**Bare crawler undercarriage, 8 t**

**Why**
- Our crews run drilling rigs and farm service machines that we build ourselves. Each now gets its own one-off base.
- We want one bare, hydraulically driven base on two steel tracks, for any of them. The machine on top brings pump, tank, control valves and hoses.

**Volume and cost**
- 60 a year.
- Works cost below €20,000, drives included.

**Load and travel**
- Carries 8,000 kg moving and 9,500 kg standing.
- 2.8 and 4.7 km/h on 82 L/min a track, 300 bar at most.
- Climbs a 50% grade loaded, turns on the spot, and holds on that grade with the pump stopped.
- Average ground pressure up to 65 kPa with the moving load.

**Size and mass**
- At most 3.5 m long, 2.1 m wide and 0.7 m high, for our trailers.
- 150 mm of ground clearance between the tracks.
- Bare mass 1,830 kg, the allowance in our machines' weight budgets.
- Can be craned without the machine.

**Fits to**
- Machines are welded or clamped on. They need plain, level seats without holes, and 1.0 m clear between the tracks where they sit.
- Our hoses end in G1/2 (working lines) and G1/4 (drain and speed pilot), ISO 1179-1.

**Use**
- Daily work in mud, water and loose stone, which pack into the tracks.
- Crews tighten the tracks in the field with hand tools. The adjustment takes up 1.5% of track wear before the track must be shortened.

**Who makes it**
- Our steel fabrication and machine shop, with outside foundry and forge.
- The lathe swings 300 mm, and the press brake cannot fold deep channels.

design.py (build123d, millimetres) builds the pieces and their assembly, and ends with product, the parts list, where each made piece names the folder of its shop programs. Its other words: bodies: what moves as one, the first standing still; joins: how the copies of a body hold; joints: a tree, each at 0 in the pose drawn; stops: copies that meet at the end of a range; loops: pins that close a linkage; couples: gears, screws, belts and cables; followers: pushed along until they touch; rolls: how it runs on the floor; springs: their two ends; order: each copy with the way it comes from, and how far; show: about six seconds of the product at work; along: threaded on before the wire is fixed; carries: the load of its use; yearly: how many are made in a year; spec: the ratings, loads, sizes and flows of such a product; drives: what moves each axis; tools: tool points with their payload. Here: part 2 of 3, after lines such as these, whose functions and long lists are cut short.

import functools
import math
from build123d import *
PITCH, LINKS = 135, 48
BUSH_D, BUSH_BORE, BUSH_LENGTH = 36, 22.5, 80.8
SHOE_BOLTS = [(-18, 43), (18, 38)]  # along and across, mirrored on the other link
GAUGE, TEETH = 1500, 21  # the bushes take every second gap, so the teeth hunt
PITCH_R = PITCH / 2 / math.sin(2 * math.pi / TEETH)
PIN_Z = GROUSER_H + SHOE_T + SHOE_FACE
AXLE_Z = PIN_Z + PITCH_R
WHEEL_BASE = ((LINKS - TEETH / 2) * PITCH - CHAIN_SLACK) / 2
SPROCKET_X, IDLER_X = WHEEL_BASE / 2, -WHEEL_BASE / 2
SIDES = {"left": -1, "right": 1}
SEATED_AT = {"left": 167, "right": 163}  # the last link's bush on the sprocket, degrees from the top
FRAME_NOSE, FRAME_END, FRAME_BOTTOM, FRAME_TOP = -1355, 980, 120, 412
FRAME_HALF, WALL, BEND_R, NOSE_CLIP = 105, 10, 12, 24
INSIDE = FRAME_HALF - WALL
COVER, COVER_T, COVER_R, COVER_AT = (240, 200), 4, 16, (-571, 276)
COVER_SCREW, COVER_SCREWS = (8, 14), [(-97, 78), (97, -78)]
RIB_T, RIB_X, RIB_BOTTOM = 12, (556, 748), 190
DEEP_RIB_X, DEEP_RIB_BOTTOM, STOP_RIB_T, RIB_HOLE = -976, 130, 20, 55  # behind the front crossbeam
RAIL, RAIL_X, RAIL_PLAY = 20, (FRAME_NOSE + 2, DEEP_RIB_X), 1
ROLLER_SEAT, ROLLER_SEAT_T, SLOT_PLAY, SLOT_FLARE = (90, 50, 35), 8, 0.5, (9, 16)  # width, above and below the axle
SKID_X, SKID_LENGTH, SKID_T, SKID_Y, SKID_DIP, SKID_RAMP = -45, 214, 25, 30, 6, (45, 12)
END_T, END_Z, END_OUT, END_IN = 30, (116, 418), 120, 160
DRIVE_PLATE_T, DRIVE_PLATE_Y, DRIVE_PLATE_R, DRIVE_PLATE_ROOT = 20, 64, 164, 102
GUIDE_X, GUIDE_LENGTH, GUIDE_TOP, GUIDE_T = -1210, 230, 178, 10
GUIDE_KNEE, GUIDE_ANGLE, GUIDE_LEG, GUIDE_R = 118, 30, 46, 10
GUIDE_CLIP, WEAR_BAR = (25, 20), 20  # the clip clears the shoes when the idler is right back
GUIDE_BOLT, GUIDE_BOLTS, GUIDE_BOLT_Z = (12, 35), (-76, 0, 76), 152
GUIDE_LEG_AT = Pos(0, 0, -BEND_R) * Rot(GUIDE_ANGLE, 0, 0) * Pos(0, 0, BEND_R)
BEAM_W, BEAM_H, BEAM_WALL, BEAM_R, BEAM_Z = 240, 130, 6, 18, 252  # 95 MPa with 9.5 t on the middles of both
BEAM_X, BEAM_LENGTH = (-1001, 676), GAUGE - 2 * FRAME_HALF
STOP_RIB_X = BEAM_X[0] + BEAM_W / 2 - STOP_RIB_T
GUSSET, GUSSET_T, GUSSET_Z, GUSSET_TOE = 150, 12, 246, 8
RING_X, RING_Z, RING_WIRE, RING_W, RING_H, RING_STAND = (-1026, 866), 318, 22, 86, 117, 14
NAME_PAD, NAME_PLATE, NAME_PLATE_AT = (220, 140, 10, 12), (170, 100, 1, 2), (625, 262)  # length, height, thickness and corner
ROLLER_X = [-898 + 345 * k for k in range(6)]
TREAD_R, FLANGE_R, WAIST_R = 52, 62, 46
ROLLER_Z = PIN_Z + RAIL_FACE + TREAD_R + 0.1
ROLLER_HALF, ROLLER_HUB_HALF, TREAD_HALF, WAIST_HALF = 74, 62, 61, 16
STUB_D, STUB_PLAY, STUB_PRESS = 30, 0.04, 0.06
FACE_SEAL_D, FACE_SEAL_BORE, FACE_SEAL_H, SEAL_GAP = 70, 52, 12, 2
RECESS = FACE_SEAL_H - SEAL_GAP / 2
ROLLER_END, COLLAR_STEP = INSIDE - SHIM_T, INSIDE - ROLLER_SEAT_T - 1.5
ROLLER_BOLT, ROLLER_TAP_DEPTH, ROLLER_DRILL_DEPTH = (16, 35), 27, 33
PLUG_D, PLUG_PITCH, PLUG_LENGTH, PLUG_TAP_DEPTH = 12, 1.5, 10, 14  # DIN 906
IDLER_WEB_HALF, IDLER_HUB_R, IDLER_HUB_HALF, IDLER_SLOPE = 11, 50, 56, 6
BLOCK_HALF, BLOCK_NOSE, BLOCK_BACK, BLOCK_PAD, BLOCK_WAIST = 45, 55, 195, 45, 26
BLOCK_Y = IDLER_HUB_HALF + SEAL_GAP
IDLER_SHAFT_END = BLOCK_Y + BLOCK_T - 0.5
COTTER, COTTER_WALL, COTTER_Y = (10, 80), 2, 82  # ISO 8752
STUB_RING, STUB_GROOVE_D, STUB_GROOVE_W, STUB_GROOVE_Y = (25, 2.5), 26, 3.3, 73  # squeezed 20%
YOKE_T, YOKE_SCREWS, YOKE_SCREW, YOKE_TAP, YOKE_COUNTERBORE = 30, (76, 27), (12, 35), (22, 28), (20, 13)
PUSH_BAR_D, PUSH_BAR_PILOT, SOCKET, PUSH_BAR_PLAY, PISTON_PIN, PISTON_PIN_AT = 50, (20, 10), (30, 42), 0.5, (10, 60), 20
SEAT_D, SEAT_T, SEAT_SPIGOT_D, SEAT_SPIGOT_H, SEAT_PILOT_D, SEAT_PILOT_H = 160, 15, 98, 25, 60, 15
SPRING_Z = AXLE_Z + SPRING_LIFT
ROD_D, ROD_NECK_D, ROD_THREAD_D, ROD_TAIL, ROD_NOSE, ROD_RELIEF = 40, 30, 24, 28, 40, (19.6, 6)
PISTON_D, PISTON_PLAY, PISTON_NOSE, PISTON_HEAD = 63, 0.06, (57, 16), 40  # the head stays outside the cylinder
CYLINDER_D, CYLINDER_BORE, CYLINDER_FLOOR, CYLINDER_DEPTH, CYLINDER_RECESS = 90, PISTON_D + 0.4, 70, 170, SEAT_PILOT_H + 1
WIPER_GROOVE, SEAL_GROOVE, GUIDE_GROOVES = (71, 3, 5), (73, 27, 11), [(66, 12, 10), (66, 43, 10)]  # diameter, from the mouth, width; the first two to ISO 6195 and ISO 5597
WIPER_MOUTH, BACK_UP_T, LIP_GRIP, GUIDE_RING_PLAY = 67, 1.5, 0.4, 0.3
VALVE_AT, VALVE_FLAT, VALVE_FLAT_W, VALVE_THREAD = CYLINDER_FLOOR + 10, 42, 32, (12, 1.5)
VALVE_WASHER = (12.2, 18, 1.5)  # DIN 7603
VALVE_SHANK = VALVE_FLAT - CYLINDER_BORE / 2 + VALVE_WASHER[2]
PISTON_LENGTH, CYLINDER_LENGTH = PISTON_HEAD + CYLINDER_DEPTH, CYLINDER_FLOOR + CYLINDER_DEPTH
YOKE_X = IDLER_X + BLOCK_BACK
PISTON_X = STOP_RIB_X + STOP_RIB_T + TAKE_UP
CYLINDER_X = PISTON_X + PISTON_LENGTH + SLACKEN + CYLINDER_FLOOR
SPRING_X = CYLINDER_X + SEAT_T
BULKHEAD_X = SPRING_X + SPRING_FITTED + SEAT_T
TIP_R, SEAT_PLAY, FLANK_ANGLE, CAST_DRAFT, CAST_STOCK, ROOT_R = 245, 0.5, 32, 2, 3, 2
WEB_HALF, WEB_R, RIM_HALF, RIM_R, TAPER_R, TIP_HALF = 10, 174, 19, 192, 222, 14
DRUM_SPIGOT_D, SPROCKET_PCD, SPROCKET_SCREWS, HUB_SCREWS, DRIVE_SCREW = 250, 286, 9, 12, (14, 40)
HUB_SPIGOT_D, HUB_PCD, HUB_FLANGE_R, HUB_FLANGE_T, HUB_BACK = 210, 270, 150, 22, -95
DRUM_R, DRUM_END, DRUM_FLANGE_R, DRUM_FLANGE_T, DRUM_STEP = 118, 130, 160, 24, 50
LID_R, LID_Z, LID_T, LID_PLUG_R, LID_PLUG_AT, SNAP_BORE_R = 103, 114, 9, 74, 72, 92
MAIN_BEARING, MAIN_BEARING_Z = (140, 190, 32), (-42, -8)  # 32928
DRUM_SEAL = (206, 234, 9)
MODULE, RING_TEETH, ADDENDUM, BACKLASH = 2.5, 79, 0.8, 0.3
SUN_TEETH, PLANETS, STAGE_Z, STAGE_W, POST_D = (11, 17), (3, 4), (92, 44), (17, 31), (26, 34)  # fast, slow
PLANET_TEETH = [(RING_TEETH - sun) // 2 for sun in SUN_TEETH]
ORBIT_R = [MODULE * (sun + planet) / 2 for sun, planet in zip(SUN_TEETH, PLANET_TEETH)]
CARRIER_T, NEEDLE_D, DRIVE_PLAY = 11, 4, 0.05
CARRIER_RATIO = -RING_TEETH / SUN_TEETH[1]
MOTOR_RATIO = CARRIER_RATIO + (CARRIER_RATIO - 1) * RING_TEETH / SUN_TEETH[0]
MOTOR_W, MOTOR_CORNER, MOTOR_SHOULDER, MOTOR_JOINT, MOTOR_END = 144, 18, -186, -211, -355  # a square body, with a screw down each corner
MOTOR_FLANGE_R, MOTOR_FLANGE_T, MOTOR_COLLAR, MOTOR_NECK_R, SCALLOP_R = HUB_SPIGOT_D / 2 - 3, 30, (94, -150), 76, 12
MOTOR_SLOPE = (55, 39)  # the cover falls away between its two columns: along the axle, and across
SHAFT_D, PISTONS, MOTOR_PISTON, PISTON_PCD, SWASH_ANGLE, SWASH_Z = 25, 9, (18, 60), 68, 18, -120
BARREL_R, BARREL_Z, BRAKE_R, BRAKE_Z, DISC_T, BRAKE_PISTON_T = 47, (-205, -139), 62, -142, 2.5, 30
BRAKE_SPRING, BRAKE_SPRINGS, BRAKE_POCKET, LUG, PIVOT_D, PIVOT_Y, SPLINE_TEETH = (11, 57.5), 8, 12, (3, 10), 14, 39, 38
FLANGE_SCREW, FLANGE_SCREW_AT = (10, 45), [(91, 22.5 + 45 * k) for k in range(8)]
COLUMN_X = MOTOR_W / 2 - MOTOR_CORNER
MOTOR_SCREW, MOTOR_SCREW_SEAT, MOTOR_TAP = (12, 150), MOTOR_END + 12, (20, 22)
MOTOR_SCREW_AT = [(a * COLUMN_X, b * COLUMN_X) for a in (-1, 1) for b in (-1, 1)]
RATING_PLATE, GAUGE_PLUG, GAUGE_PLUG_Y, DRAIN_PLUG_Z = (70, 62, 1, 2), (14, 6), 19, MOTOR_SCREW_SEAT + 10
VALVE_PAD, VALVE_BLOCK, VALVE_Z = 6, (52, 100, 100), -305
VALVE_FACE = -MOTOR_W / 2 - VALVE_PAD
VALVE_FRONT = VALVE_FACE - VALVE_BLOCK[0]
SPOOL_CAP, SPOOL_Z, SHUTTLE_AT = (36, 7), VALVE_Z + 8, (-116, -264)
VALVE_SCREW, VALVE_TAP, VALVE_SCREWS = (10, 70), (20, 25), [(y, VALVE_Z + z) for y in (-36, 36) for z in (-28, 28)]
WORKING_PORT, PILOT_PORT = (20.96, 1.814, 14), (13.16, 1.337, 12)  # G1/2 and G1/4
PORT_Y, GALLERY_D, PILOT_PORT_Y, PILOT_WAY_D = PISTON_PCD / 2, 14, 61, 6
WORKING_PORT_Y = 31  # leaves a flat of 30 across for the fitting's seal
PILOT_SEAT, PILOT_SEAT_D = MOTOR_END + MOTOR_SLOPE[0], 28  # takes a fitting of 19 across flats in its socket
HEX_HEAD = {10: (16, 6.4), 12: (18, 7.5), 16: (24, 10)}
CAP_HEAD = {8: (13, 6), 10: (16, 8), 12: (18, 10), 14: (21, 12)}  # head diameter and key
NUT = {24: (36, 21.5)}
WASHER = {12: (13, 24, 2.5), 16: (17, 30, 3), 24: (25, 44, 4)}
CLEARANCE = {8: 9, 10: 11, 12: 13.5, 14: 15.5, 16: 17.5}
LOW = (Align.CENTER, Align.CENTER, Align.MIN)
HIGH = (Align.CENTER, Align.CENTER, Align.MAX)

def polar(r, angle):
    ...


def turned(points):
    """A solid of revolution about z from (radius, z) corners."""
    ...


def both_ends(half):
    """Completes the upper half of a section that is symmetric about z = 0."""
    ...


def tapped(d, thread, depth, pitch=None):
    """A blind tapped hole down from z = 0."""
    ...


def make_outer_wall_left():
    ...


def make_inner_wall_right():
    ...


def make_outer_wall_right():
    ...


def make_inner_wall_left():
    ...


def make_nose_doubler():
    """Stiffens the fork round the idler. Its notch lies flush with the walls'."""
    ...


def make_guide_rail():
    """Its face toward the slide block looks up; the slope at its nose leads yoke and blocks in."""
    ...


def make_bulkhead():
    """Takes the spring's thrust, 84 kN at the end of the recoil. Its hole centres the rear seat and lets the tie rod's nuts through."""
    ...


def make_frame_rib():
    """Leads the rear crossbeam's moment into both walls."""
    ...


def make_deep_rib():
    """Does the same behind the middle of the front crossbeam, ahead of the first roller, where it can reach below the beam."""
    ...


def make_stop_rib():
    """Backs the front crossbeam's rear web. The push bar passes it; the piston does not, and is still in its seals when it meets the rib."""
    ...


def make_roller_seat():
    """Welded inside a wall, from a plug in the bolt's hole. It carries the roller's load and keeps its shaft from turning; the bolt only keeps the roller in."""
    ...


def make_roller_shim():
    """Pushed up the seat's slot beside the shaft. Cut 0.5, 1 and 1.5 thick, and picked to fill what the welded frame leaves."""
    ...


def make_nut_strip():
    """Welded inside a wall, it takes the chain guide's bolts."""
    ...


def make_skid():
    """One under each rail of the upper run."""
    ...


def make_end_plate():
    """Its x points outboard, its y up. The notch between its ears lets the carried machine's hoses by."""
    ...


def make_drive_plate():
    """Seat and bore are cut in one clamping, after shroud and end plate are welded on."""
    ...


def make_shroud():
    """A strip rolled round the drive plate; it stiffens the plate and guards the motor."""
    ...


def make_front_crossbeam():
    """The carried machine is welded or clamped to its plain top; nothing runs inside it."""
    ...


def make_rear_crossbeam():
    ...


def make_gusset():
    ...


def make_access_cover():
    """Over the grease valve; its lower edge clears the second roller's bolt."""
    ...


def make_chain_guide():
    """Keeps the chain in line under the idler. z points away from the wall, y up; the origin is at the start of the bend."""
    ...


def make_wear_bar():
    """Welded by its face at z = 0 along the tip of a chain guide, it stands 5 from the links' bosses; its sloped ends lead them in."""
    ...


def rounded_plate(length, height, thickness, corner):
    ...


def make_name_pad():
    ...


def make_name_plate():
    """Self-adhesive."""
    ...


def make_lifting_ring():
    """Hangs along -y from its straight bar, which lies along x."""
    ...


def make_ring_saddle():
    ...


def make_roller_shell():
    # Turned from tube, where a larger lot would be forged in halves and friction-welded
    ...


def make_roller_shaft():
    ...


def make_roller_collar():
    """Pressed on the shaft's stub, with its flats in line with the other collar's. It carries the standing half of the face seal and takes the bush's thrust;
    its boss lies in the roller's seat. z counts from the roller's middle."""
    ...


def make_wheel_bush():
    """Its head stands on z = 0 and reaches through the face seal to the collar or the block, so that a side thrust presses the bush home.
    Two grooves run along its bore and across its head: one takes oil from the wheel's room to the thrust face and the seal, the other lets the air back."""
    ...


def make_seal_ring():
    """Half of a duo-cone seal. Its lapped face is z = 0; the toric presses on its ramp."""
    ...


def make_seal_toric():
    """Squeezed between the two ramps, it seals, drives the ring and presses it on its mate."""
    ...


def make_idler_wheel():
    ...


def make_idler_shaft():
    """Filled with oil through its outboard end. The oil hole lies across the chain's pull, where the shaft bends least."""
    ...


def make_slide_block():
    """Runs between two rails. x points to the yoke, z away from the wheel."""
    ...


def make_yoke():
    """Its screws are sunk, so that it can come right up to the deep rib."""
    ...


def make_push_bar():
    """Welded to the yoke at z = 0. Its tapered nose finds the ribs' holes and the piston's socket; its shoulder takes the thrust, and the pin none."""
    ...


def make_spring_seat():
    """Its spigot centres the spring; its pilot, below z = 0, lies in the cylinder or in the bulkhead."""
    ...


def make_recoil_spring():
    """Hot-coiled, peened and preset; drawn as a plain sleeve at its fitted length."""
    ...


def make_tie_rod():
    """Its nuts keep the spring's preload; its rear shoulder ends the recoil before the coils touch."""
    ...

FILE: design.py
def make_grease_cylinder():
    """Closed at z = 0, where the tie rod screws in; the valve's flat looks along x. The seals lie in its mouth and run on the chromed piston, which never touches the bore.
    The grease stands at 175 bar under the preload, and at 270 at the end of the recoil."""
    outside, bore, mouth, end, recess = CYLINDER_D / 2, CYLINDER_BORE / 2, WIPER_MOUTH / 2, CYLINDER_LENGTH, SEAT_PILOT_D / 2
    with BuildPart() as cylinder:
        add(turned([(0, CYLINDER_RECESS), (recess, CYLINDER_RECESS), (recess, 1), (recess + 1, 0), (outside - 1, 0), (outside, 1), (outside, end - 1), (outside - 1, end),
                    (mouth + 1, end), (mouth, end - 1), (mouth, end - WIPER_GROOVE[1]), (bore, end - WIPER_GROOVE[1]), (bore, CYLINDER_FLOOR), (0, CYLINDER_FLOOR)]))
        for d, start, width in (WIPER_GROOVE, SEAL_GROOVE, *GUIDE_GROOVES):
            with Locations((0, 0, end - start)):
                Cylinder(d / 2, width, align=HIGH, mode=Mode.SUBTRACT)
        with Locations(Pos(0, 0, CYLINDER_RECESS) * Rot(180, 0, 0)):
            add(tapped(ROD_THREAD_D, ROD_TAIL + 5, ROD_TAIL + 14), mode=Mode.SUBTRACT)
        with Locations(Pos(VALVE_FLAT, 0, VALVE_AT) * Rot(0, 90, 0)):
            Box(VALVE_FLAT_W, CYLINDER_D, outside, align=LOW, mode=Mode.SUBTRACT)
            Cylinder(VALVE_THREAD[0] / 2, VALVE_FLAT, align=HIGH, mode=Mode.SUBTRACT)
    return cylinder.part


def make_grease_piston():
    """The push bar's socket is at z = 0. The tapered nose opens the seals, and leaves the valve free when it stands on the cylinder's floor."""
    r, nose, socket, end = (PISTON_D - PISTON_PLAY) / 2, PISTON_NOSE[0] / 2, SOCKET[0] / 2, PISTON_LENGTH
    with BuildPart() as piston:
        add(turned([(0, SOCKET[1]), (socket, SOCKET[1]), (socket, 2), (socket + 2, 0), (r - 0.5, 0), (r, 0.5), (r, end - PISTON_NOSE[1]), (nose, end), (0, end)]))
        with Locations(Pos(0, 0, PISTON_PIN_AT) * Rot(90, 0, 0)):
            Cylinder(PISTON_PIN[0] / 2, 2 * PISTON_D, mode=Mode.SUBTRACT)
    return piston.part


def make_rod_seal():
    """A U-cup, drawn at its free size. Its heel is z = 0; its lips face the grease."""
    bore, outside, height = PISTON_D / 2, SEAL_GROOVE[0] / 2, SEAL_GROOVE[2] - BACK_UP_T - 1
    middle = (bore + outside) / 2
    return turned([(bore, 0), (outside, 0), (outside, height / 2), (outside + LIP_GRIP, height - 1), (outside - 1, height), (middle, height / 2), (bore + 1, height),
                   (bore - LIP_GRIP, height - 1), (bore, height / 2)])


def make_wiper():
    """Drawn at its free size. Its lip, at z = 0, faces the mud."""
    bore, outside, height = PISTON_D / 2, WIPER_GROOVE[0] / 2, WIPER_GROOVE[2]
    return turned([(bore - LIP_GRIP, 0), (bore + 1, 0), (bore + 1.5, 1), (bore + 2, 0), (outside + LIP_GRIP / 2, 0), (outside + LIP_GRIP / 2, height), (bore + 1, height), (bore + 0.5, 2)])


def split_ring(outside, height):
    """Slit, so that it springs into its groove round the piston."""
    with BuildPart() as split:
        add(ring(PISTON_D, outside, height))
        Box(outside, 1, height, align=(Align.MIN, Align.CENTER, Align.MIN), mode=Mode.SUBTRACT)
    return split.part


def make_back_up_ring():
    """Closes the gap behind the U-cup."""
    return split_ring(SEAL_GROOVE[0], BACK_UP_T)


def make_guide_ring():
    d, _, width = GUIDE_GROOVES[0]
    return split_ring(d, width - GUIDE_RING_PLAY)


def make_grease_valve():
    """A check valve, in the shank, behind a DIN 71412 nipple; loosened by a turn, it lets the grease out. The relief valve branches off between the two, below the hexagon,
    so that a socket still fits. It opens at 150 bar, before the spring gives, and lets the grease out along the cylinder, inside the frame."""
    with BuildPart() as valve:
        with BuildSketch(Plane.XY.offset(16)):
            RegularPolygon(19 / 2, 6, major_radius=False)
        extrude(amount=10)
        add(turned([(0, 0), (9.5, 0), (9.5, 16), (5, 16), (5, 30), (2.4, 31), (2.4, 34), (3.25, 36), (2, 39), (0, 39)]))
        with Locations(Pos(0, 0, 9) * Rot(-90, 0, 0)):
            Cylinder(6, 26, align=LOW)  # the relief valve; it clears the cylinder as it turns
        with Locations(Pos(0, 26, 9) * Rot(-90, 0, 0)):
            Cylinder(2, 8, align=HIGH, mode=Mode.SUBTRACT)
        Cylinder(VALVE_THREAD[0] / 2, VALVE_SHANK, align=HIGH)
    return valve.part


# ================================================================ Sprocket
@functools.cache
def sprocket_casting():
    """The toothed ring, with stock on its web and in its bore."""
    seat, step = BUSH_D / 2 + SEAT_PLAY, 360 / TEETH
    rise, half = polar(seat, FLANK_ANGLE)[::-1]
    flank = (TIP_R - 2 - PITCH_R + rise) / math.cos(math.radians(FLANK_ANGLE))
    tip = (TIP_R - 2, half + flank * math.sin(math.radians(FLANK_ANGLE)))

    def at(point, k):
        return Vector(*point).rotate(Axis.Z, k * step)

    with BuildPart() as sprocket:
        with BuildSketch():
            with BuildLine():
                for k in range(TEETH):
                    Line(at((tip[0], -tip[1]), k), at((PITCH_R - rise, -half), k))
                    ThreePointArc(at((PITCH_R - rise, -half), k), at((PITCH_R - seat, 0), k), at((PITCH_R - rise, half), k))
                    Polyline(at((PITCH_R - rise, half), k), at(tip, k), at((tip[0], -tip[1]), k + 1))
            make_face()
        extrude(amount=RIM_HALF, taper=CAST_DRAFT)
        mirror(about=Plane.XY)
        bore, web = DRUM_SPIGOT_D / 2 - CAST_STOCK, WEB_HALF + CAST_STOCK
        upper = [(bore, web), (WEB_R + 2, web), (RIM_R, RIM_HALF), (TAPER_R, RIM_HALF), (TIP_R + 2, TIP_HALF)]
        add(turned([*both_ends(upper), (bore - 0.5, 0)]), mode=Mode.INTERSECT)
    return sprocket.part


def make_sprocket():
    with BuildPart() as sprocket:
        add(sprocket_casting())
        with Locations(Pos(0, 0, WEB_HALF), Pos(0, 0, -WEB_HALF) * Rot(180, 0, 0)):
            Cylinder(WEB_R, RIM_HALF, align=LOW, mode=Mode.SUBTRACT)
        fillet(sprocket.edges().filter_by(GeomType.CIRCLE).filter_by(lambda e: abs(e.radius - WEB_R) + abs(abs(e.center().Z) - WEB_HALF) < 0.01), ROOT_R)
        Hole(DRUM_SPIGOT_D / 2)
        chamfer(sprocket.edges().filter_by(GeomType.CIRCLE).filter_by(lambda e: abs(e.radius - DRUM_SPIGOT_D / 2) < 0.01), 1)
        with PolarLocations(SPROCKET_PCD / 2, SPROCKET_SCREWS):
            Hole(CLEARANCE[DRIVE_SCREW[0]] / 2)
    return sprocket.part


# ================================================================ Travel drive, bought as a unit
def gear(teeth, ring=False):
    """Stub involute teeth, the first on the x axis; for a ring, the room inside it."""
    pitch, angle = MODULE * teeth / 2, math.radians(20)
    base = pitch * math.cos(angle)
    root, tip = pitch - MODULE * (ADDENDUM if ring else 1.1), pitch + MODULE * (1.1 if ring else ADDENDUM)

    def half_width(r):
        roll = math.acos(min(base / r, 1))
        return math.degrees((math.pi * MODULE / 2 + (BACKLASH if ring else -BACKLASH)) / (2 * pitch) + math.tan(angle) - angle - math.tan(roll) + roll)

    radii = [root, (root + pitch) / 2, pitch, (pitch + tip) / 2, tip] if teeth < 20 else [root, pitch, tip]
    tooth = [(r, -half_width(r)) for r in radii] + [(r, half_width(r)) for r in reversed(radii)]
    with BuildSketch() as outline:
        Polygon(*[polar(r, a + 360 * k / teeth) for k in range(teeth) for r, a in tooth], align=None)
    return outline.sketch


def spline():
    """Joins the slow carrier to the hub."""
    step = 360 / SPLINE_TEETH
    with BuildSketch() as outline:
        Polygon(*[polar(r, step * (k + share)) for k in range(SPLINE_TEETH) for r, share in ((46, -0.4), (49, -0.15), (49, 0.15), (46, 0.4))], align=None)
    return outline.sketch


def lugged(r, lugs, play=0):
    """A circle with lugs that stand out of it."""
    with BuildSketch() as outline:
        Circle(r)
        with PolarLocations(r, lugs):
            Rectangle(2 * LUG[0] + play, LUG[1] + play)
    return outline.sketch


def splined_shaft():
    """ISO 14, 6 x 21 x 25"""
    with BuildSketch() as outline:
        with PolarLocations(0, 3):
            Rectangle(SHAFT_D, 5)
        Circle(SHAFT_D / 2, mode=Mode.INTERSECT)
        Circle(21 / 2)
    return outline.sketch


def make_drive_hub():
    """The standing part: spigot, flange and the spindle on which the drum runs."""
    flange, face = -DRIVE_PLATE_Y, HUB_FLANGE_T - DRIVE_PLATE_Y
    spigot, spindle, nose = HUB_SPIGOT_D / 2 - DRIVE_PLAY, MAIN_BEARING[0] / 2, STAGE_Z[1] - 1 - CARRIER_T
    with BuildPart() as hub:
        add(turned([(26, HUB_BACK), (spigot - 2, HUB_BACK), (spigot, HUB_BACK + 2), (spigot, flange), (HUB_FLANGE_R, flange), (HUB_FLANGE_R, face), (117, face), (117, face - 9),
                    (80, face - 9), (80, face), (spindle, face), (spindle, nose), (42, nose), (42, HUB_BACK + 28), (20, HUB_BACK + 28), (20, HUB_BACK + 15), (26, HUB_BACK + 15)]))
        with Locations((0, 0, flange)):
            with PolarLocations(HUB_PCD / 2, HUB_SCREWS, 180):
                Cylinder(DRIVE_SCREW[0] / 2, HUB_FLANGE_T, align=LOW, mode=Mode.SUBTRACT)
        with BuildSketch(Plane.XY.offset(nose)):
            add(spline())
        extrude(amount=-26, mode=Mode.SUBTRACT)
        with Locations(*[Pos(*polar(*at), HUB_BACK) * Rot(180, 0, 0) for at in FLANGE_SCREW_AT]):
            add(tapped(FLANGE_SCREW[0], 18, 23), mode=Mode.SUBTRACT)
        with Locations(*[(0, way * PIVOT_Y, HUB_BACK) for way in (1, -1)]):
            Sphere(PIVOT_D / 2, mode=Mode.SUBTRACT)
    return hub.part


def make_drive_drum():
    """The turning part: the sprocket's flange, the seats of both bearing cups and the ring gear."""
    back, cup, spigot = -WEB_HALF - DRUM_FLANGE_T, MAIN_BEARING[1] / 2, DRUM_SPIGOT_D / 2 - DRIVE_PLAY
    lip, first, second = HUB_FLANGE_T - DRIVE_PLATE_Y + 0.5, MAIN_BEARING_Z[0] + MAIN_BEARING[2], MAIN_BEARING_Z[1]
    groove = LID_Z + LID_T
    with BuildPart() as drum:
        add(turned([(cup, back + 1), (117, back + 1), (117, lip), (124, lip), (124, back), (DRUM_FLANGE_R, back), (DRUM_FLANGE_R, -WEB_HALF), (spigot, -WEB_HALF), (spigot, WEB_HALF + 4),
                    (spigot - 2, WEB_HALF + 6), (spigot - 2, DRUM_STEP), (DRUM_R, DRUM_STEP + 14), (DRUM_R, DRUM_END - 3), (DRUM_R - 3, DRUM_END), (LID_R + 1, DRUM_END), (LID_R, DRUM_END - 1),
                    (LID_R, groove + 3), (LID_R + 3, groove + 3), (LID_R + 3, groove), (LID_R, groove), (LID_R, LID_Z), (cup, LID_Z), (cup, second), (cup - 4, second), (cup - 4, first), (cup, first)]))
        with BuildSketch(Plane.XY.offset(STAGE_Z[1] - 4)):
            add(gear(RING_TEETH, ring=True))
        extrude(amount=LID_Z - STAGE_Z[1] + 4, mode=Mode.SUBTRACT)
        with Locations((0, 0, back)):
            with PolarLocations(SPROCKET_PCD / 2, SPROCKET_SCREWS):
                Cylinder(DRIVE_SCREW[0] / 2, DRUM_FLANGE_T, align=LOW, mode=Mode.SUBTRACT)
    return drum.part


def make_drum_lid():
    """With its fill, level and drain plugs."""
    with BuildPart() as lid:
        with Locations((0, 0, LID_Z)):
            Cylinder(LID_R, LID_T, align=LOW)
            Cylinder(12, LID_Z - STAGE_Z[0] - STAGE_W[0] - 1.3, align=HIGH)  # thrust pad of the fast sun
        with Locations((0, 0, LID_Z + LID_T)):
            with PolarLocations(LID_PLUG_R, 4, LID_PLUG_AT):
                Cylinder(11, 4, align=LOW)
        with BuildSketch(Plane.XY.offset(LID_Z + LID_T + 4)):
            with PolarLocations(LID_PLUG_R, 4, LID_PLUG_AT):
                RegularPolygon(5, 6, major_radius=False)
        extrude(amount=-6, mode=Mode.SUBTRACT)
    return lid.part


def make_lid_ring():
    with BuildPart() as ring:
        with BuildSketch(Plane.XY.offset(LID_Z + LID_T)):
            Circle(LID_R + 3)
            Circle(SNAP_BORE_R, mode=Mode.SUBTRACT)
            with Locations(Rot(0, 0, LID_PLUG_AT - 90)):
                Rectangle(2 * LID_R, 14, align=(Align.MIN, Align.CENTER), mode=Mode.SUBTRACT)
        extrude(amount=3)
    return ring.part


def make_drum_seal():
    # Half of a duo-cone seal, ring and toric in one; its lapped face is z = 0
    bore, outside, height = DRUM_SEAL[0] / 2, DRUM_SEAL[1] / 2, DRUM_SEAL[2]
    with BuildPart() as seal:
        with BuildSketch(Plane.XZ) as section:
            Polygon((bore, 0), (outside - 3, 0), (outside - 3, 2), (bore + 5, 3), (outside, 3.5), (outside, height), (bore + 5, height), (bore, height - 2), align=None)
            fillet(section.vertices().group_by(Axis.X)[-1], 2.5)
        revolve(axis=Axis.Z)
    return seal.part


def make_bearing_cone():
    """Inner ring and rollers; the large end is at z = 0."""
    bore, width = MAIN_BEARING[0] / 2, MAIN_BEARING[2]
    with BuildPart() as cone:
        add(turned([(bore, 0), (bore + 13, 0), (bore + 13, 4), (bore + 10, 4), (bore + 5, width - 3), (bore + 7, width - 3), (bore + 7, width), (bore, width)]))
        with PolarLocations(bore + 12.2, 30):
            with Locations(Pos(0, 0, width / 2 + 0.5) * Rot(0, -12, 0)):
                Cone(5.4, 5, 21)
    return cone.part


def make_bearing_cup():
    outside, width = MAIN_BEARING[1] / 2, MAIN_BEARING[2]
    with BuildPart() as cup:
        add(turned([(outside - 5.1, 7), (outside, 7), (outside, width), (outside - 10.9, width)]))
    return cup.part


def make_bearing_nut():
    with BuildPart() as nut:
        Cylinder(MAIN_BEARING[0] / 2 + 13, 8, align=LOW)
        Hole(MAIN_BEARING[0] / 2)
        with PolarLocations(MAIN_BEARING[0] / 2 + 13, 4):
            Box(8, 14, 16, mode=Mode.SUBTRACT)
    return nut.part


def carrier(stage, r):
    """A disc with a headed post for each planet."""
    with BuildPart() as disc:
        with Locations((0, 0, STAGE_Z[stage] - 1)):
            Cylinder(r, CARRIER_T, align=HIGH)
            with PolarLocations(ORBIT_R[stage], PLANETS[stage]):
                Cylinder(POST_D[stage] / 2, STAGE_W[stage] + 2, align=LOW)
                with Locations((0, 0, STAGE_W[stage] + 1.3), (0, 0, -1.7)):
                    Cylinder(POST_D[stage] / 2 + 7, 2.4, align=LOW)
    return disc.part


def make_fast_carrier():
    """With the slow sun, which it turns."""
    with BuildPart() as fast:
        add(carrier(0, MODULE * (RING_TEETH / 2 - ADDENDUM) - 1.5))
        with BuildSketch(Plane.XY.offset(STAGE_Z[1] - 0.5)):
            add(gear(SUN_TEETH[1]))
        extrude(amount=STAGE_Z[0] - STAGE_Z[1] - CARRIER_T)
        with Locations((0, 0, STAGE_Z[1])):
            Cylinder(17 - DRIVE_PLAY, CARRIER_T, align=HIGH)
        Hole(SHAFT_D / 2 - 2)
    return fast.part


def make_slow_carrier():
    """Splined to the hub, so it stands still and the ring gear turns."""
    with BuildPart() as slow:
        add(carrier(1, 88))
        with BuildSketch(Plane.XY.offset(STAGE_Z[1] - 1 - CARRIER_T)):
            add(spline())
        extrude(amount=-24)
        Hole(17)
    return slow.part


def make_planet(stage):
    with BuildPart() as planet:
        with BuildSketch():
            add(gear(PLANET_TEETH[stage]))
            Circle(POST_D[stage] / 2 + NEEDLE_D, mode=Mode.SUBTRACT)
        extrude(amount=STAGE_W[stage])
    return planet.part


def make_needle_cage(stage):
    with BuildPart() as cage:
        Cylinder(POST_D[stage] / 2 + NEEDLE_D - DRIVE_PLAY, STAGE_W[stage], align=LOW)
        Hole(POST_D[stage] / 2)
    return cage.part


def make_motor_shaft():
    """With the fast sun at its outboard end."""
    with BuildPart() as shaft:
        add(turned([(0, MOTOR_JOINT - 14), (10 - DRIVE_PLAY, MOTOR_JOINT - 14), (10 - DRIVE_PLAY, BARREL_Z[1]), (SHAFT_D / 2, BARREL_Z[1]), (SHAFT_D / 2, 0), (10, 0), (10, STAGE_Z[0]), (0, STAGE_Z[0])]))
        with BuildSketch(Plane.XY.offset(BARREL_Z[0])):
            add(splined_shaft())
        extrude(amount=BARREL_Z[1] - BARREL_Z[0], dir=(0, 0, 1))
        with BuildSketch(Plane.XY.offset(STAGE_Z[0])):
            add(gear(SUN_TEETH[0]), rotation=180 / SUN_TEETH[0])
        extrude(amount=STAGE_W[0] + 1)
    return shaft.part


def ring(bore, outside, height):
    with BuildPart() as plain:
        Cylinder(outside / 2, height, align=LOW)
        Hole(bore / 2)
    return plain.part


def make_shaft_bearing():
    """6205"""
    return ring(SHAFT_D + 2 * DRIVE_PLAY, 52, 15)


def make_shaft_seal():
    """Parts the motor's oil from the gears'."""
    return ring(SHAFT_D, 40, 7)


def make_cylinder_barrel():
    back, front = BARREL_Z
    with BuildPart() as barrel:
        with BuildSketch(Plane.XY.offset(back)):
            Circle(BARREL_R)
            add(splined_shaft(), mode=Mode.SUBTRACT)
        extrude(amount=front - back, dir=(0, 0, 1))
        with BuildSketch(Plane.XY.offset(front)):
            with PolarLocations(BARREL_R, 3, 20):
                Rectangle(2 * LUG[0], LUG[1])  # for the brake's discs
        extrude(amount=-20, mode=Mode.SUBTRACT)
        with Locations((0, 0, front)):
            with PolarLocations(PISTON_PCD / 2, PISTONS):
                Cylinder(MOTOR_PISTON[0] / 2, front - back - 6, align=HIGH, mode=Mode.SUBTRACT)
                Cylinder(4, front - back, align=HIGH, mode=Mode.SUBTRACT)
    return barrel.part


def make_motor_piston():
    """The origin is the centre of its domed nose, which runs on the swash plate."""
    r, length = MOTOR_PISTON[0] / 2 - 0.03, MOTOR_PISTON[1]
    with BuildPart() as piston:
        with BuildSketch(Plane.XZ):
            with BuildLine():
                Polyline((0, r), (0, -r), (r - 3, -r), (r - 3, r - length), (r, r - length), (r, 0))
                RadiusArc((r, 0), (0, r), -r)
            make_face()
        revolve(axis=Axis.Z)
    return piston.part


def make_swash_plate():
    # At full stroke, for the low speed; the pilot piston that rocks it to 11 degrees is left out
    with BuildPart() as swash:
        with Locations((0, 0, HUB_BACK)):
            Cylinder(50, 2 * (HUB_BACK - SWASH_Z), align=HIGH)
        split(bisect_by=Plane((0, 0, SWASH_Z), z_dir=Vector(0, 0, 1).rotate(Axis.Y, SWASH_ANGLE)))
        with Locations((0, 0, HUB_BACK)):
            Hole(SHAFT_D / 2 + 4)
            with GridLocations(0, 2 * PIVOT_Y, 1, 2):
                Sphere(PIVOT_D / 2, mode=Mode.SUBTRACT)
    return swash.part


def make_pivot_ball():
    with BuildPart() as ball:
        Sphere(PIVOT_D / 2)
    return ball.part


def make_valve_plate():
    with BuildPart() as plate:
        with BuildSketch(Plane.XY.offset(MOTOR_JOINT)):
            Circle(BARREL_R - 2)
            Circle(SHAFT_D / 2 + 2, mode=Mode.SUBTRACT)
            for start in (25, 205):
                SlotArc(Edge.make_circle(PISTON_PCD / 2, start_angle=start, end_angle=start + 130), 8, mode=Mode.SUBTRACT)
        extrude(amount=BARREL_Z[0] - MOTOR_JOINT - DRIVE_PLAY, dir=(0, 0, 1))
        with Locations((0, 0, MOTOR_JOINT)):
            with GridLocations(PISTON_PCD, 0, 2, 1):
                Cylinder(3, 6, align=HIGH)  # dowels
    return plate.part


def make_brake_disc():
    """Turns with the barrel."""
    with BuildPart() as disc:
        with BuildSketch():
            Circle(BRAKE_R - 2)
            Circle(BARREL_R, mode=Mode.SUBTRACT)
            with PolarLocations(BARREL_R, 3, 20):
                Rectangle(2 * LUG[0], LUG[1])
        extrude(amount=DISC_T)
    return disc.part


def make_brake_plate():
    """Stands with the housing."""
    with BuildPart() as plate:
        with BuildSketch():
            add(lugged(BRAKE_R, 4))
            Circle(BARREL_R + 2, mode=Mode.SUBTRACT)
        extrude(amount=DISC_T)
    return plate.part


def make_brake_piston():
    """Springs push it on the discs; oil under its step lifts it off."""
    bore = BARREL_R + 2
    with BuildPart() as piston:
        add(turned([(bore, 0), (BRAKE_R, 0), (BRAKE_R, -14), (BRAKE_R + 4, -14), (BRAKE_R + 4, -BRAKE_PISTON_T), (bore, -BRAKE_PISTON_T)]))
        with BuildSketch():
            add(lugged(BRAKE_R, 4))
            Circle(bore, mode=Mode.SUBTRACT)
        extrude(amount=-4)
        with Locations((0, 0, -BRAKE_PISTON_T)):
            with PolarLocations(BRAKE_SPRING[1], BRAKE_SPRINGS):
                Cylinder(BRAKE_SPRING[0] / 2 + DRIVE_PLAY, BRAKE_POCKET, align=LOW, mode=Mode.SUBTRACT)
    return piston.part


def make_brake_spring():
    return ring(6, BRAKE_SPRING[0], BRAKE_Z - 5 * DISC_T - BRAKE_PISTON_T + BRAKE_POCKET - MOTOR_JOINT)


def make_motor_housing():
    """A round flange and collar, scalloped for its screws, a neck, and the square body to which the cover is screwed."""
    step, (collar_r, collar_end) = BRAKE_Z - 5 * DISC_T - 12, MOTOR_COLLAR
    with BuildPart() as housing:
        with Locations((0, 0, HUB_BACK)):
            Cylinder(MOTOR_FLANGE_R, MOTOR_FLANGE_T, align=HIGH)
            Cylinder(collar_r, HUB_BACK - collar_end, align=HIGH)
        fillet(housing.edges().filter_by(GeomType.CIRCLE).sort_by(Axis.Z)[0], 3)
        with Locations((0, 0, collar_end)):
            Cylinder(MOTOR_NECK_R, collar_end - MOTOR_SHOULDER, align=HIGH)
        with BuildSketch(Plane.XY.offset(MOTOR_JOINT)):
            RectangleRounded(MOTOR_W, MOTOR_W, MOTOR_CORNER)
        extrude(amount=MOTOR_SHOULDER - MOTOR_JOINT)
        with Locations(*[(*polar(*at), HUB_BACK - MOTOR_FLANGE_T) for at in FLANGE_SCREW_AT]):
            Cylinder(CLEARANCE[FLANGE_SCREW[0]] / 2, MOTOR_FLANGE_T, align=LOW, mode=Mode.SUBTRACT)
            Cylinder(SCALLOP_R, HUB_BACK - MOTOR_FLANGE_T - collar_end, align=HIGH, mode=Mode.SUBTRACT)
        with Locations(*[Pos(*at, MOTOR_JOINT) * Rot(180, 0, 0) for at in MOTOR_SCREW_AT]):
            add(tapped(MOTOR_SCREW[0], *MOTOR_TAP), mode=Mode.SUBTRACT)
        with BuildSketch(Plane.XY.offset(BRAKE_Z)):
            add(lugged(BRAKE_R, 4, 2 * DRIVE_PLAY))
        extrude(amount=-5 * DISC_T - 6, mode=Mode.SUBTRACT)
        add(turned([(0, HUB_BACK), (50, HUB_BACK), (50, BRAKE_Z), (BRAKE_R, BRAKE_Z), (BRAKE_R, step), (BRAKE_R + 4, step), (BRAKE_R + 4, MOTOR_JOINT), (0, MOTOR_JOINT)]), mode=Mode.SUBTRACT)
    return housing.part

def make_motor_cover():
    """Holds the shaft's tail, and its two galleries lead the oil between valve plate and valve block. Between the columns that take its screws
    it slopes to the rating plate; one slope has the port of the case drain, the other that of the speed pilot."""
    (depth, fall), half, plug = MOTOR_SLOPE, MOTOR_W / 2, hexagon(*GAUGE_PLUG)
    with BuildPart() as cover:
        with BuildSketch(Plane.YZ):
            Polygon((half, MOTOR_JOINT), (-half, MOTOR_JOINT), (-half, MOTOR_END + depth), (fall - half, MOTOR_END), (half - fall, MOTOR_END), (half, MOTOR_END + depth), align=None)
        extrude(amount=COLUMN_X, both=True)
        with BuildSketch(Plane.XY.offset(MOTOR_END)):
            with GridLocations(2 * COLUMN_X, 0, 2, 1):
                SlotOverall(MOTOR_W, 2 * MOTOR_CORNER, rotation=90)
        extrude(amount=MOTOR_JOINT - MOTOR_END)
        with BuildSketch(Plane.YZ.offset(VALVE_FACE)):
            with Locations((0, VALVE_Z)):
                RectangleRounded(VALVE_BLOCK[1] - VALVE_PAD, VALVE_BLOCK[2] - 3 * VALVE_PAD, VALVE_PAD)  # the valve block's pad
        extrude(amount=VALVE_PAD)
        with Locations(*[(*at, MOTOR_SCREW_SEAT) for at in MOTOR_SCREW_AT]):
            Cylinder(CLEARANCE[MOTOR_SCREW[0]] / 2, MOTOR_JOINT - MOTOR_SCREW_SEAT, align=LOW, mode=Mode.SUBTRACT)
            Cylinder(MOTOR_CORNER + 2, MOTOR_SCREW_SEAT - MOTOR_END, align=HIGH, mode=Mode.SUBTRACT)
        with Locations(*[Pos(-COLUMN_X, way * GAUGE_PLUG_Y, MOTOR_END) * Rot(180, 0, 0) for way in (1, -1)]):
            add(plug)  # plugs of the gauge ports
        with Locations(Pos(COLUMN_X, half, DRAIN_PLUG_Z) * Rot(-90, 0, 0)):
            Cylinder(MOTOR_CORNER / 2, GAUGE_PLUG[1], align=HIGH)
            add(plug)  # the spare drain port's plug, on its boss
        with Locations((0, 0, MOTOR_JOINT)):
            Cylinder(10, 15, align=HIGH, mode=Mode.SUBTRACT)
            with GridLocations(PISTON_PCD, 0, 2, 1):
                Cylinder(3, 7, align=HIGH, mode=Mode.SUBTRACT)
            with GridLocations(0, 2 * PORT_Y, 1, 2):
                Cylinder(GALLERY_D / 2 + 1, MOTOR_JOINT - VALVE_Z + GALLERY_D, align=HIGH, mode=Mode.SUBTRACT)
        with BuildSketch(Plane.YZ):
            with Locations((-PORT_Y, VALVE_Z), (PORT_Y, VALVE_Z)):
                Circle(GALLERY_D / 2)
        extrude(amount=VALVE_FACE, mode=Mode.SUBTRACT)
        with Locations((0, -PILOT_PORT_Y, PILOT_SEAT), (0, PILOT_PORT_Y, PILOT_SEAT)):
            Cylinder(PILOT_SEAT_D / 2, depth, align=HIGH, mode=Mode.SUBTRACT)
            Cylinder(PILOT_PORT[0] / 2, PILOT_PORT[2], align=LOW, mode=Mode.SUBTRACT)
        with Locations((0, -PILOT_PORT_Y, PILOT_SEAT)):
            Cylinder(PILOT_WAY_D / 2, MOTOR_JOINT - PILOT_SEAT, align=LOW, mode=Mode.SUBTRACT)
        with Locations(*[Pos(VALVE_FACE, y, z) * Rot(0, -90, 0) for y, z in VALVE_SCREWS]):
            add(tapped(VALVE_SCREW[0], *VALVE_TAP), mode=Mode.SUBTRACT)
    return cover.part


def make_rating_plate():
    """Self-adhesive."""
    return rounded_plate(*RATING_PLATE)


def make_valve_block():
    """Ports A and B look forward. The caps of the counterbalance spool and the plugs of the brake's shuttle stand above and below."""
    # Spool, crossover relief valves, shuttle and the O-rings on its face are left out, and both ways are drawn open
    (w, h, _), x = VALVE_BLOCK, (VALVE_FACE + VALVE_FRONT) / 2
    with BuildPart() as block:
        with Locations((x, 0, VALVE_Z)):
            Box(*VALVE_BLOCK)
        chamfer(block.edges().filter_by(Axis.Z).group_by(Axis.X)[0], 4)
        for part, (at_x, at_z) in ((hexagon(*SPOOL_CAP), (x, SPOOL_Z)), (hexagon(*GAUGE_PLUG), SHUTTLE_AT)):
            with Locations(*[Pos(at_x, way * h / 2, at_z) * Rot(-90 * way, 0, 0) for way in (1, -1)]):
                add(part)
        with Locations(*[Pos(VALVE_FRONT, way * WORKING_PORT_Y, VALVE_Z) * Rot(0, 90, 0) for way in (1, -1)]):
            Cylinder(WORKING_PORT[0] / 2, WORKING_PORT[2], align=LOW, mode=Mode.SUBTRACT)
        with Locations(*[Pos(VALVE_FACE, way * PORT_Y, VALVE_Z) * Rot(0, 90, 0) for way in (1, -1)]):
            Cylinder(GALLERY_D / 2, w - WORKING_PORT[2], align=HIGH, mode=Mode.SUBTRACT)
        with Locations(*[Pos(x, y, z) * Rot(0, 90, 0) for y, z in VALVE_SCREWS]):
            Cylinder(CLEARANCE[VALVE_SCREW[0]] / 2, w, mode=Mode.SUBTRACT)
    return block.part


# ================================================================ Standard fasteners
def hexagon(across, height):
    corner = across / math.sqrt(3)
    edge = (corner - across / 2) * 0.6
    with BuildPart() as head:
        with BuildSketch():
            RegularPolygon(across / 2, 6, major_radius=False)
        extrude(amount=height)
        add(turned([(0, 0), (corner + 0.1, 0), (corner + 0.1, height - edge), (across / 2 - 0.1, height), (0, height)]), mode=Mode.INTERSECT)
    return head.part


def make_hex_bolt(d, length):
    with BuildPart() as bolt:
        add(hexagon(*HEX_HEAD[d]))
        Cylinder(d / 2, length, align=HIGH)
    return bolt.part


def make_cap_screw(d, length):
    head, key = CAP_HEAD[d]
    with BuildPart() as screw:
        Cylinder(head / 2, d, align=LOW)
        chamfer(screw.edges().sort_by(Axis.Z)[-1], d / 12)
        Cylinder(d / 2, length, align=HIGH)
        with BuildSketch(Plane.XY.offset(d)):
            RegularPolygon(key / 2, 6, major_radius=False)
        extrude(amount=-0.55 * d, mode=Mode.SUBTRACT)
    return screw.part


def make_nut(d, height=None):
    with BuildPart() as nut:
        add(hexagon(NUT[d][0], height or NUT[d][1]))
        Hole(d / 2)
    return nut.part


def make_o_ring(bore, cord):
    with BuildPart() as o_ring:
        Torus((bore + cord) / 2, cord / 2)
    return o_ring.part


def make_oil_plug():
    # Its thread tapers 1:16 and seals with sealant; it is drawn parallel
    with BuildPart() as plug:
        Cylinder(PLUG_D / 2, PLUG_LENGTH, align=HIGH)
        with BuildSketch():
            RegularPolygon(3, 6, major_radius=False)
        extrude(amount=-5, mode=Mode.SUBTRACT)
    return plug.part


def make_spring_pin(d, length):
    """Slotted, as its hole has closed it."""
    with BuildPart() as pin:
        Cylinder(d / 2, length, align=LOW)
        chamfer(pin.edges().filter_by(GeomType.CIRCLE), 1)
        Hole(d / 2 - COTTER_WALL)
        Box(d, 0.5, length, align=(Align.MIN, Align.CENTER, Align.MIN), mode=Mode.SUBTRACT)
    return pin.part


# ================================================================ The way of the chain
def chain_path(s, sag):
    """x and z of a pin at s along its way, from the sprocket's top backward round it. The upper run sags each side of the skids."""
    arc = math.pi * PITCH_R
    s %= 2 * (WHEEL_BASE + arc)
    if s < arc:
        return SPROCKET_X + PITCH_R * math.sin(s / PITCH_R), AXLE_Z + PITCH_R * math.cos(s / PITCH_R)
    if s < arc + WHEEL_BASE:
        return SPROCKET_X + arc - s, PIN_Z
    if s < 2 * arc + WHEEL_BASE:
        turn = (s - WHEEL_BASE) / PITCH_R
        return IDLER_X + PITCH_R * math.sin(turn), AXLE_Z + PITCH_R * math.cos(turn)
    x = IDLER_X + s - 2 * arc - WHEEL_BASE
    wheel = IDLER_X if x < SKID_X else SPROCKET_X
    share = (x - wheel) / (SKID_X - wheel)
    return x, AXLE_Z + PITCH_R - SKID_DIP * math.sin(math.pi * share / 2) ** 2 - sag * math.sin(math.pi * share) ** 2


def root(rising, low, high):
    for _ in range(28):
        middle = (low + high) / 2
        low, high = (middle, high) if rising(middle) < 0 else (low, middle)
    return low


@functools.cache
def chain(seated):
    """Each link's pin (x, z) and heading, with the last link's bush at that angle on the sprocket. The sag takes up the slack."""
    def lay(sag):
        along = [math.radians(seated) * PITCH_R]
        for _ in range(LINKS):
            here = chain_path(along[-1], sag)
            along.append(root(lambda s: math.dist(chain_path(s, sag), here) - PITCH, along[-1] + PITCH - 1, along[-1] + PITCH + 3))
        return along

    sag = root(lambda sag: 2 * (WHEEL_BASE + math.pi * PITCH_R) + math.radians(seated) * PITCH_R - lay(sag)[-1], 0, 30)
    pins = [chain_path(s, sag) for s in lay(sag)]
    return [(a, math.degrees(math.atan2(a[1] - b[1], b[0] - a[0]))) for a, b in zip(pins, pins[1:])]


def wrapped(angle):
    return (angle + 180) % 360 - 180


def bends(seated):
    """How far the chain is bent at each link's pin."""
    links = chain(seated)
    return [wrapped(links[k][1] - links[k - 1][1]) for k in range(LINKS)]


# ================================================================ Places
def across(x, y, z, way):
    """A place whose z points along y, that way, and whose x points backward."""
    return Plane((x, y, z), x_dir=(1, 0, 0), z_dir=(0, way, 0)).location


def upright(x, y, z, way):
    """A place whose z points along y, that way, and whose y points up."""
    return Plane((x, y, z), x_dir=(-way, 0, 0), z_dir=(0, way, 0)).location


def crosswise(x, y, z, way):
    """A place whose x points along y, that way, and whose y points up."""
    return Plane((x, y, z), x_dir=(0, way, 0), z_dir=(way, 0, 0)).location


def lengthwise(x, way):
    """A place on a tensioner's axis whose z points backward and whose x points outboard."""
    return Plane((x, way * GAUGE / 2, SPRING_Z), x_dir=(0, way, 0), z_dir=(1, 0, 0)).location


def up(z):
    return Pos(0, 0, z)


def turn(angle):
    return Rot(0, 0, angle)


FLIP = Rot(180, 0, 0)
WAYS = list(SIDES.values())
TRACKS = [Pos(0, way * GAUGE / 2, 0) for way in WAYS]
WALLS = [(way * GAUGE / 2 + face * FRAME_HALF, face) for way in WAYS for face in WAYS]  # outer face, and the way it looks
OUTER_WALLS = [WALLS[0], WALLS[3]]
LINK_AT = [Pos(x, way * GAUGE / 2, z) * Rot(0, heading, 0) * Pos(PITCH / 2, 0, 0) for side, way in SIDES.items() for (x, z), heading in chain(SEATED_AT[side])]
BOLT_AT = [Pos(x, way * y, 0) for way in WAYS for x, y in SHOE_BOLTS]
ROLLER_ENDS = [across(x, way * GAUGE / 2, ROLLER_Z, end) for way in WAYS for x in ROLLER_X for end in WAYS]
IDLER_ENDS = [across(IDLER_X, way * GAUGE / 2, AXLE_Z, end) for way in WAYS for end in WAYS]
SEATS_AT = [upright(x, way * GAUGE / 2, ROLLER_Z, end) for way in WAYS for x in ROLLER_X for end in WAYS]
HUB_ENDS = [at * up(ROLLER_HUB_HALF) for at in ROLLER_ENDS] + [at * up(IDLER_HUB_HALF) for at in IDLER_ENDS]
HUBS = [across(SPROCKET_X, way * GAUGE / 2, AXLE_Z, way) for way in WAYS]
DRUM_ANGLES = [way * (SEATED_AT[side] - 90) + 9 * 360 / TEETH for side, way in SIDES.items()]
DRUMS, FAST_CARRIERS, ROTORS = ([hub * turn(ratio * angle) for hub, angle in zip(HUBS, DRUM_ANGLES)] for ratio in (1, CARRIER_RATIO, MOTOR_RATIO))
GUIDES_AT = [upright(GUIDE_X, y, GUIDE_KNEE, way) for y, way in WALLS]
YOKES = [track * Pos(YOKE_X, 0, AXLE_Z) * Plane.YZ.location for track in TRACKS]
CYLINDERS = [lengthwise(CYLINDER_X, way) * FLIP for way in WAYS]
MOUTHS = [lengthwise(CYLINDER_X - CYLINDER_LENGTH, way) for way in WAYS]
GUSSET_AT = [Pos(x + side * BEAM_W / 2, way * BEAM_LENGTH / 2, GUSSET_Z) * turn({(1, -1): 0, (-1, -1): 90, (-1, 1): 180, (1, 1): 270}[side, way])
             for x, side in ((BEAM_X[0], 1), (BEAM_X[1], -1), (BEAM_X[1], 1)) for way in WAYS]
RING_AT = [upright(x, y + way * RING_STAND, RING_Z, way) for y, way in OUTER_WALLS for x in RING_X]


def planet_places(stage):
    """Each planet on its post, turned so that it meshes with its sun and with the ring."""
    sun, planet, ratio = SUN_TEETH[stage], PLANET_TEETH[stage], 0 if stage else CARRIER_RATIO
    angles = [360 * k / PLANETS[stage] for k in range(PLANETS[stage])]
    return [hub * turn(ratio * drum + a) * Pos(ORBIT_R[stage], 0, STAGE_Z[stage]) * turn(180 + (a * sun + 180 * stage + (1 - ratio) * drum * RING_TEETH) / planet)
            for hub, drum in zip(HUBS, DRUM_ANGLES) for a in angles]


def piston_places():
    """Each piston stands out of the barrel as far as the swash plate lets it."""
    slope, r = math.radians(SWASH_ANGLE), MOTOR_PISTON[0] / 2
    places = []
    for rotor in ROTORS:
        for k in range(PISTONS):
            at = rotor * turn(360 * k / PISTONS) * Pos(PISTON_PCD / 2, 0, 0)
            places.append(at * up(SWASH_Z - (at.position.X - SPROCKET_X) * math.tan(slope) - r / math.cos(slope)))
    return places


def copies(piece, places):
    return [at * piece for at in places]


if __name__ == "__main__":
    bush, seal, toric, plug, seat = make_wheel_bush(), make_seal_ring(), make_seal_toric(), make_oil_plug(), make_spring_seat()
    drive_screw, bolt_seats = make_cap_screw(*DRIVE_SCREW), [at * up(FRAME_HALF) for at in ROLLER_ENDS]
    guide_seats = [across(GUIDE_X + x, y + way * GUIDE_T, GUIDE_BOLT_Z, way) for y, way in WALLS for x in GUIDE_BOLTS]
    rod_noses = [lengthwise(BULKHEAD_X + SEAT_PILOT_H, way) for way in WAYS]
    valve_seats = [at * up(VALVE_AT) * Plane.YZ.location * up(VALVE_FLAT) for at in CYLINDERS]
    name_pad = upright(NAME_PLATE_AT[0], OUTER_WALLS[1][0], NAME_PLATE_AT[1], 1)
    pins = [at * across(-PITCH / 2, 0, 0, 1) for at in LINK_AT]
    main_bearings = [up(MAIN_BEARING_Z[0]), up(MAIN_BEARING_Z[1] + MAIN_BEARING[2]) * FLIP]
    drum_seal = up(HUB_FLANGE_T - DRIVE_PLATE_Y)
    brake_end = BRAKE_Z - 5 * DISC_T
    assembly = Compound(children=[
        TRACKS[0] * make_outer_wall_left(),  # Outer wall left-1
        TRACKS[0] * make_inner_wall_left(),  # Inner wall left-1
        TRACKS[1] * make_inner_wall_right(),  # Inner wall right-1
        TRACKS[1] * make_outer_wall_right(),  # Outer wall right-1
        *copies(make_guide_rail(), [Pos(RAIL_X[0], y - way * (WALL + RAIL / 2), AXLE_Z) * side * up(-BLOCK_HALF - RAIL_PLAY - RAIL / 2) for y, way in WALLS for side in (Pos(), FLIP)]),  # Guide rail
        *copies(make_bulkhead(), [track * Pos(BULKHEAD_X, 0, SPRING_Z) * Plane.YZ.location for track in TRACKS]),  # Bulkhead
        *copies(make_frame_rib(), [track * Pos(x, 0, SPRING_Z) * Plane.YZ.location for track in TRACKS for x in RIB_X]),  # Frame rib
        *copies(make_deep_rib(), [track * Pos(DEEP_RIB_X, 0, SPRING_Z) * Plane.YZ.location for track in TRACKS]),  # Deep rib
        *copies(make_stop_rib(), [track * Pos(STOP_RIB_X, 0, SPRING_Z) * Plane.YZ.location for track in TRACKS]),  # Stop rib
        *copies(make_roller_seat(), [at * up(INSIDE - ROLLER_SEAT_T) for at in SEATS_AT]),  # Roller seat
        *copies(make_nut_strip(), [across(GUIDE_X, y - way * WALL, GUIDE_BOLT_Z, way) for y, way in WALLS]),  # Nut strip
        *copies(make_nose_doubler(), [track * up(FRAME_TOP) for track in TRACKS]),  # Nose doubler
        *copies(make_skid(), [track * across(SKID_X, y, FRAME_TOP, -1) for track in TRACKS for y in (-SKID_Y, SKID_Y + SKID_T)]),  # Skid
        *copies(make_end_plate(), [crosswise(FRAME_END + END_T / 2, way * GAUGE / 2, 0, way) for way in WAYS]),  # End plate
        *copies(make_drive_plate(), [hub * up(-DRIVE_PLATE_Y - DRIVE_PLATE_T) for hub in HUBS]),  # Drive plate
        *copies(make_shroud(), [hub * up(-END_IN) for hub in HUBS]),  # Shroud
        Pos(BEAM_X[0], 0, BEAM_Z) * make_front_crossbeam(),  # Front crossbeam-1
        Pos(BEAM_X[1], 0, BEAM_Z) * make_rear_crossbeam(),  # Rear crossbeam-1
        *copies(make_gusset(), GUSSET_AT),  # Gusset
        *copies(make_ring_saddle(), RING_AT),  # Ring saddle
        *copies(make_lifting_ring(), RING_AT),  # Lifting ring
        name_pad * make_name_pad(),  # Name pad-1
        name_pad * up(NAME_PAD[2]) * make_name_plate(),  # Name plate-1
        *copies(make_access_cover(), [across(COVER_AT[0], y + way * COVER_T / 2, COVER_AT[1], -1) for y, way in OUTER_WALLS]),  # Access cover
        *copies(make_cap_screw(*COVER_SCREW), [across(COVER_AT[0] + x, y + way * COVER_T, COVER_AT[1] + z, way) for y, way in OUTER_WALLS for x, z in COVER_SCREWS]),  # Cover screw
        *copies(make_chain_guide(), GUIDES_AT),  # Chain guide
        *copies(make_wear_bar(), [at * GUIDE_LEG_AT * Pos(0, WEAR_BAR / 2 - GUIDE_LEG, 0) * FLIP for at in GUIDES_AT]),  # Wear bar
        *copies(ring(*WASHER[12]), guide_seats),  # Guide washer
        *copies(make_hex_bolt(*GUIDE_BOLT), [at * up(WASHER[12][2]) for at in guide_seats]),  # Guide bolt
        *copies(make_roller_shell(), ROLLER_ENDS[::2]),  # Roller shell
        *copies(make_roller_shaft(), ROLLER_ENDS[::2]),  # Roller shaft
        *copies(make_roller_collar(), ROLLER_ENDS),  # Roller collar
        *copies(bush, [at * up(-RECESS) for at in HUB_ENDS]),  # Wheel bush
        *copies(seal, [at * up(SEAL_GAP / 2) * FLIP for at in HUB_ENDS]),  # Turning seal
        *copies(seal, [at * up(SEAL_GAP / 2) for at in HUB_ENDS]),  # Standing seal
        *copies(toric, [at * up(SEAL_GAP / 2) * FLIP for at in HUB_ENDS]),  # Turning toric
        *copies(toric, [at * up(SEAL_GAP / 2) for at in HUB_ENDS]),  # Standing toric
        *copies(plug, [at * Plane.ZX.location * up(WAIST_R - 1) for at in ROLLER_ENDS[::2]] + [at * up(IDLER_SHAFT_END) for at in (IDLER_ENDS[0], IDLER_ENDS[3])]),  # Oil plug
        *copies(make_roller_shim(), [at * up(ROLLER_END) for at in SEATS_AT]),  # Roller shim
        *copies(ring(*WASHER[16]), bolt_seats),  # Roller washer
        *copies(make_hex_bolt(*ROLLER_BOLT), [at * up(WASHER[16][2]) for at in bolt_seats]),  # Roller bolt
        *copies(make_idler_wheel(), [IDLER_ENDS[0], IDLER_ENDS[3]]),  # Idler wheel
        *copies(make_idler_shaft(), [IDLER_ENDS[0], IDLER_ENDS[3]]),  # Idler shaft
        *copies(make_slide_block(), [at * up(BLOCK_Y) for at in IDLER_ENDS]),  # Slide block
        *copies(make_o_ring(*STUB_RING), [at * up(STUB_GROOVE_Y) for at in IDLER_ENDS]),  # Stub ring
        *copies(make_spring_pin(*COTTER), [at * Pos(STUB_D / 2, COTTER[1] / 2, COTTER_Y) * Rot(90, 0, 0) for at in IDLER_ENDS]),  # Cotter
        *copies(make_yoke(), YOKES),  # Yoke
        *copies(make_cap_screw(*YOKE_SCREW), [at * Pos(a * YOKE_SCREWS[0], b * YOKE_SCREWS[1], YOKE_T - YOKE_COUNTERBORE[1]) for at in YOKES for a in WAYS for b in WAYS]),  # Yoke screw
        *copies(make_push_bar(), [lengthwise(YOKE_X + YOKE_T, way) for way in WAYS]),  # Push bar
        *copies(seat, [at for way in WAYS for at in (lengthwise(CYLINDER_X, way), lengthwise(BULKHEAD_X, way) * FLIP)]),  # Spring seat
        *copies(make_recoil_spring(), [lengthwise(SPRING_X, way) for way in WAYS]),  # Recoil spring
        *copies(make_tie_rod(), [lengthwise(CYLINDER_X, way) for way in WAYS]),  # Tie rod
        *copies(ring(*WASHER[24]), rod_noses),  # Rod washer
        *copies(make_nut(24), [at * up(WASHER[24][2]) for at in rod_noses]),  # Rod nut
        *copies(make_nut(24, 12), [at * up(WASHER[24][2] + NUT[24][1]) for at in rod_noses]),  # Lock nut
        *copies(make_grease_cylinder(), CYLINDERS),  # Grease cylinder
        *copies(ring(*VALVE_WASHER), valve_seats),  # Valve washer
        *copies(make_grease_valve(), [at * up(VALVE_WASHER[2]) for at in valve_seats]),  # Grease valve
        *copies(make_grease_piston(), [lengthwise(PISTON_X, way) for way in WAYS]),  # Grease piston
        *copies(make_spring_pin(*PISTON_PIN), [lengthwise(PISTON_X + PISTON_PIN_AT, way) * Rot(90, 0, 0) * up(-PISTON_PIN[1] / 2) for way in WAYS]),  # Piston pin
        *copies(make_wiper(), [at * up(WIPER_GROOVE[1]) for at in MOUTHS]),  # Wiper
        *copies(make_guide_ring(), [at * up(start + GUIDE_RING_PLAY / 2) for at in MOUTHS for _, start, _ in GUIDE_GROOVES]),  # Guide ring
        *copies(make_back_up_ring(), [at * up(SEAL_GROOVE[1]) for at in MOUTHS]),  # Back-up ring
        *copies(make_rod_seal(), [at * up(SEAL_GROOVE[1] + BACK_UP_T) for at in MOUTHS]),  # Rod seal
        *copies(make_sprocket(), DRUMS),  # Sprocket
        *copies(drive_screw, [drum * turn(360 * k / SPROCKET_SCREWS) * Pos(SPROCKET_PCD / 2, 0, WEB_HALF) for drum in DRUMS for k in range(SPROCKET_SCREWS)]),  # Sprocket screw
        *copies(drive_screw, [hub * turn(360 * k / HUB_SCREWS) * Pos(-HUB_PCD / 2, 0, -DRIVE_PLATE_Y - DRIVE_PLATE_T) * FLIP for hub in HUBS for k in range(HUB_SCREWS)]),  # Hub screw
        *copies(make_drive_hub(), HUBS),  # Drive hub
        *copies(make_drive_drum(), DRUMS),  # Drive drum
        *copies(make_drum_lid(), DRUMS),  # Drum lid
        *copies(make_lid_ring(), DRUMS),  # Lid ring
        *copies(make_drum_seal(), [drum * drum_seal for drum in DRUMS]),  # Drum seal
        *copies(make_drum_seal(), [hub * drum_seal * FLIP for hub in HUBS]),  # Hub seal
        *copies(make_bearing_cone(), [hub * at for hub in HUBS for at in main_bearings]),  # Bearing cone
        *copies(make_bearing_cup(), [hub * at for hub in HUBS for at in main_bearings]),  # Bearing cup
        *copies(make_bearing_nut(), [hub * up(MAIN_BEARING_Z[1] + MAIN_BEARING[2]) for hub in HUBS]),  # Bearing nut
        *copies(make_slow_carrier(), HUBS),  # Slow carrier
        *copies(make_planet(1), planet_places(1)),  # Slow planet
        *copies(make_needle_cage(1), planet_places(1)),  # Slow needle cage
        *copies(make_fast_carrier(), FAST_CARRIERS),  # Fast carrier
        *copies(make_planet(0), planet_places(0)),  # Fast planet
        *copies(make_needle_cage(0), planet_places(0)),  # Fast needle cage
        *copies(make_motor_shaft(), ROTORS),  # Motor shaft
        *copies(make_shaft_bearing(), [hub * up(HUB_BACK) for hub in HUBS]),  # Shaft bearing
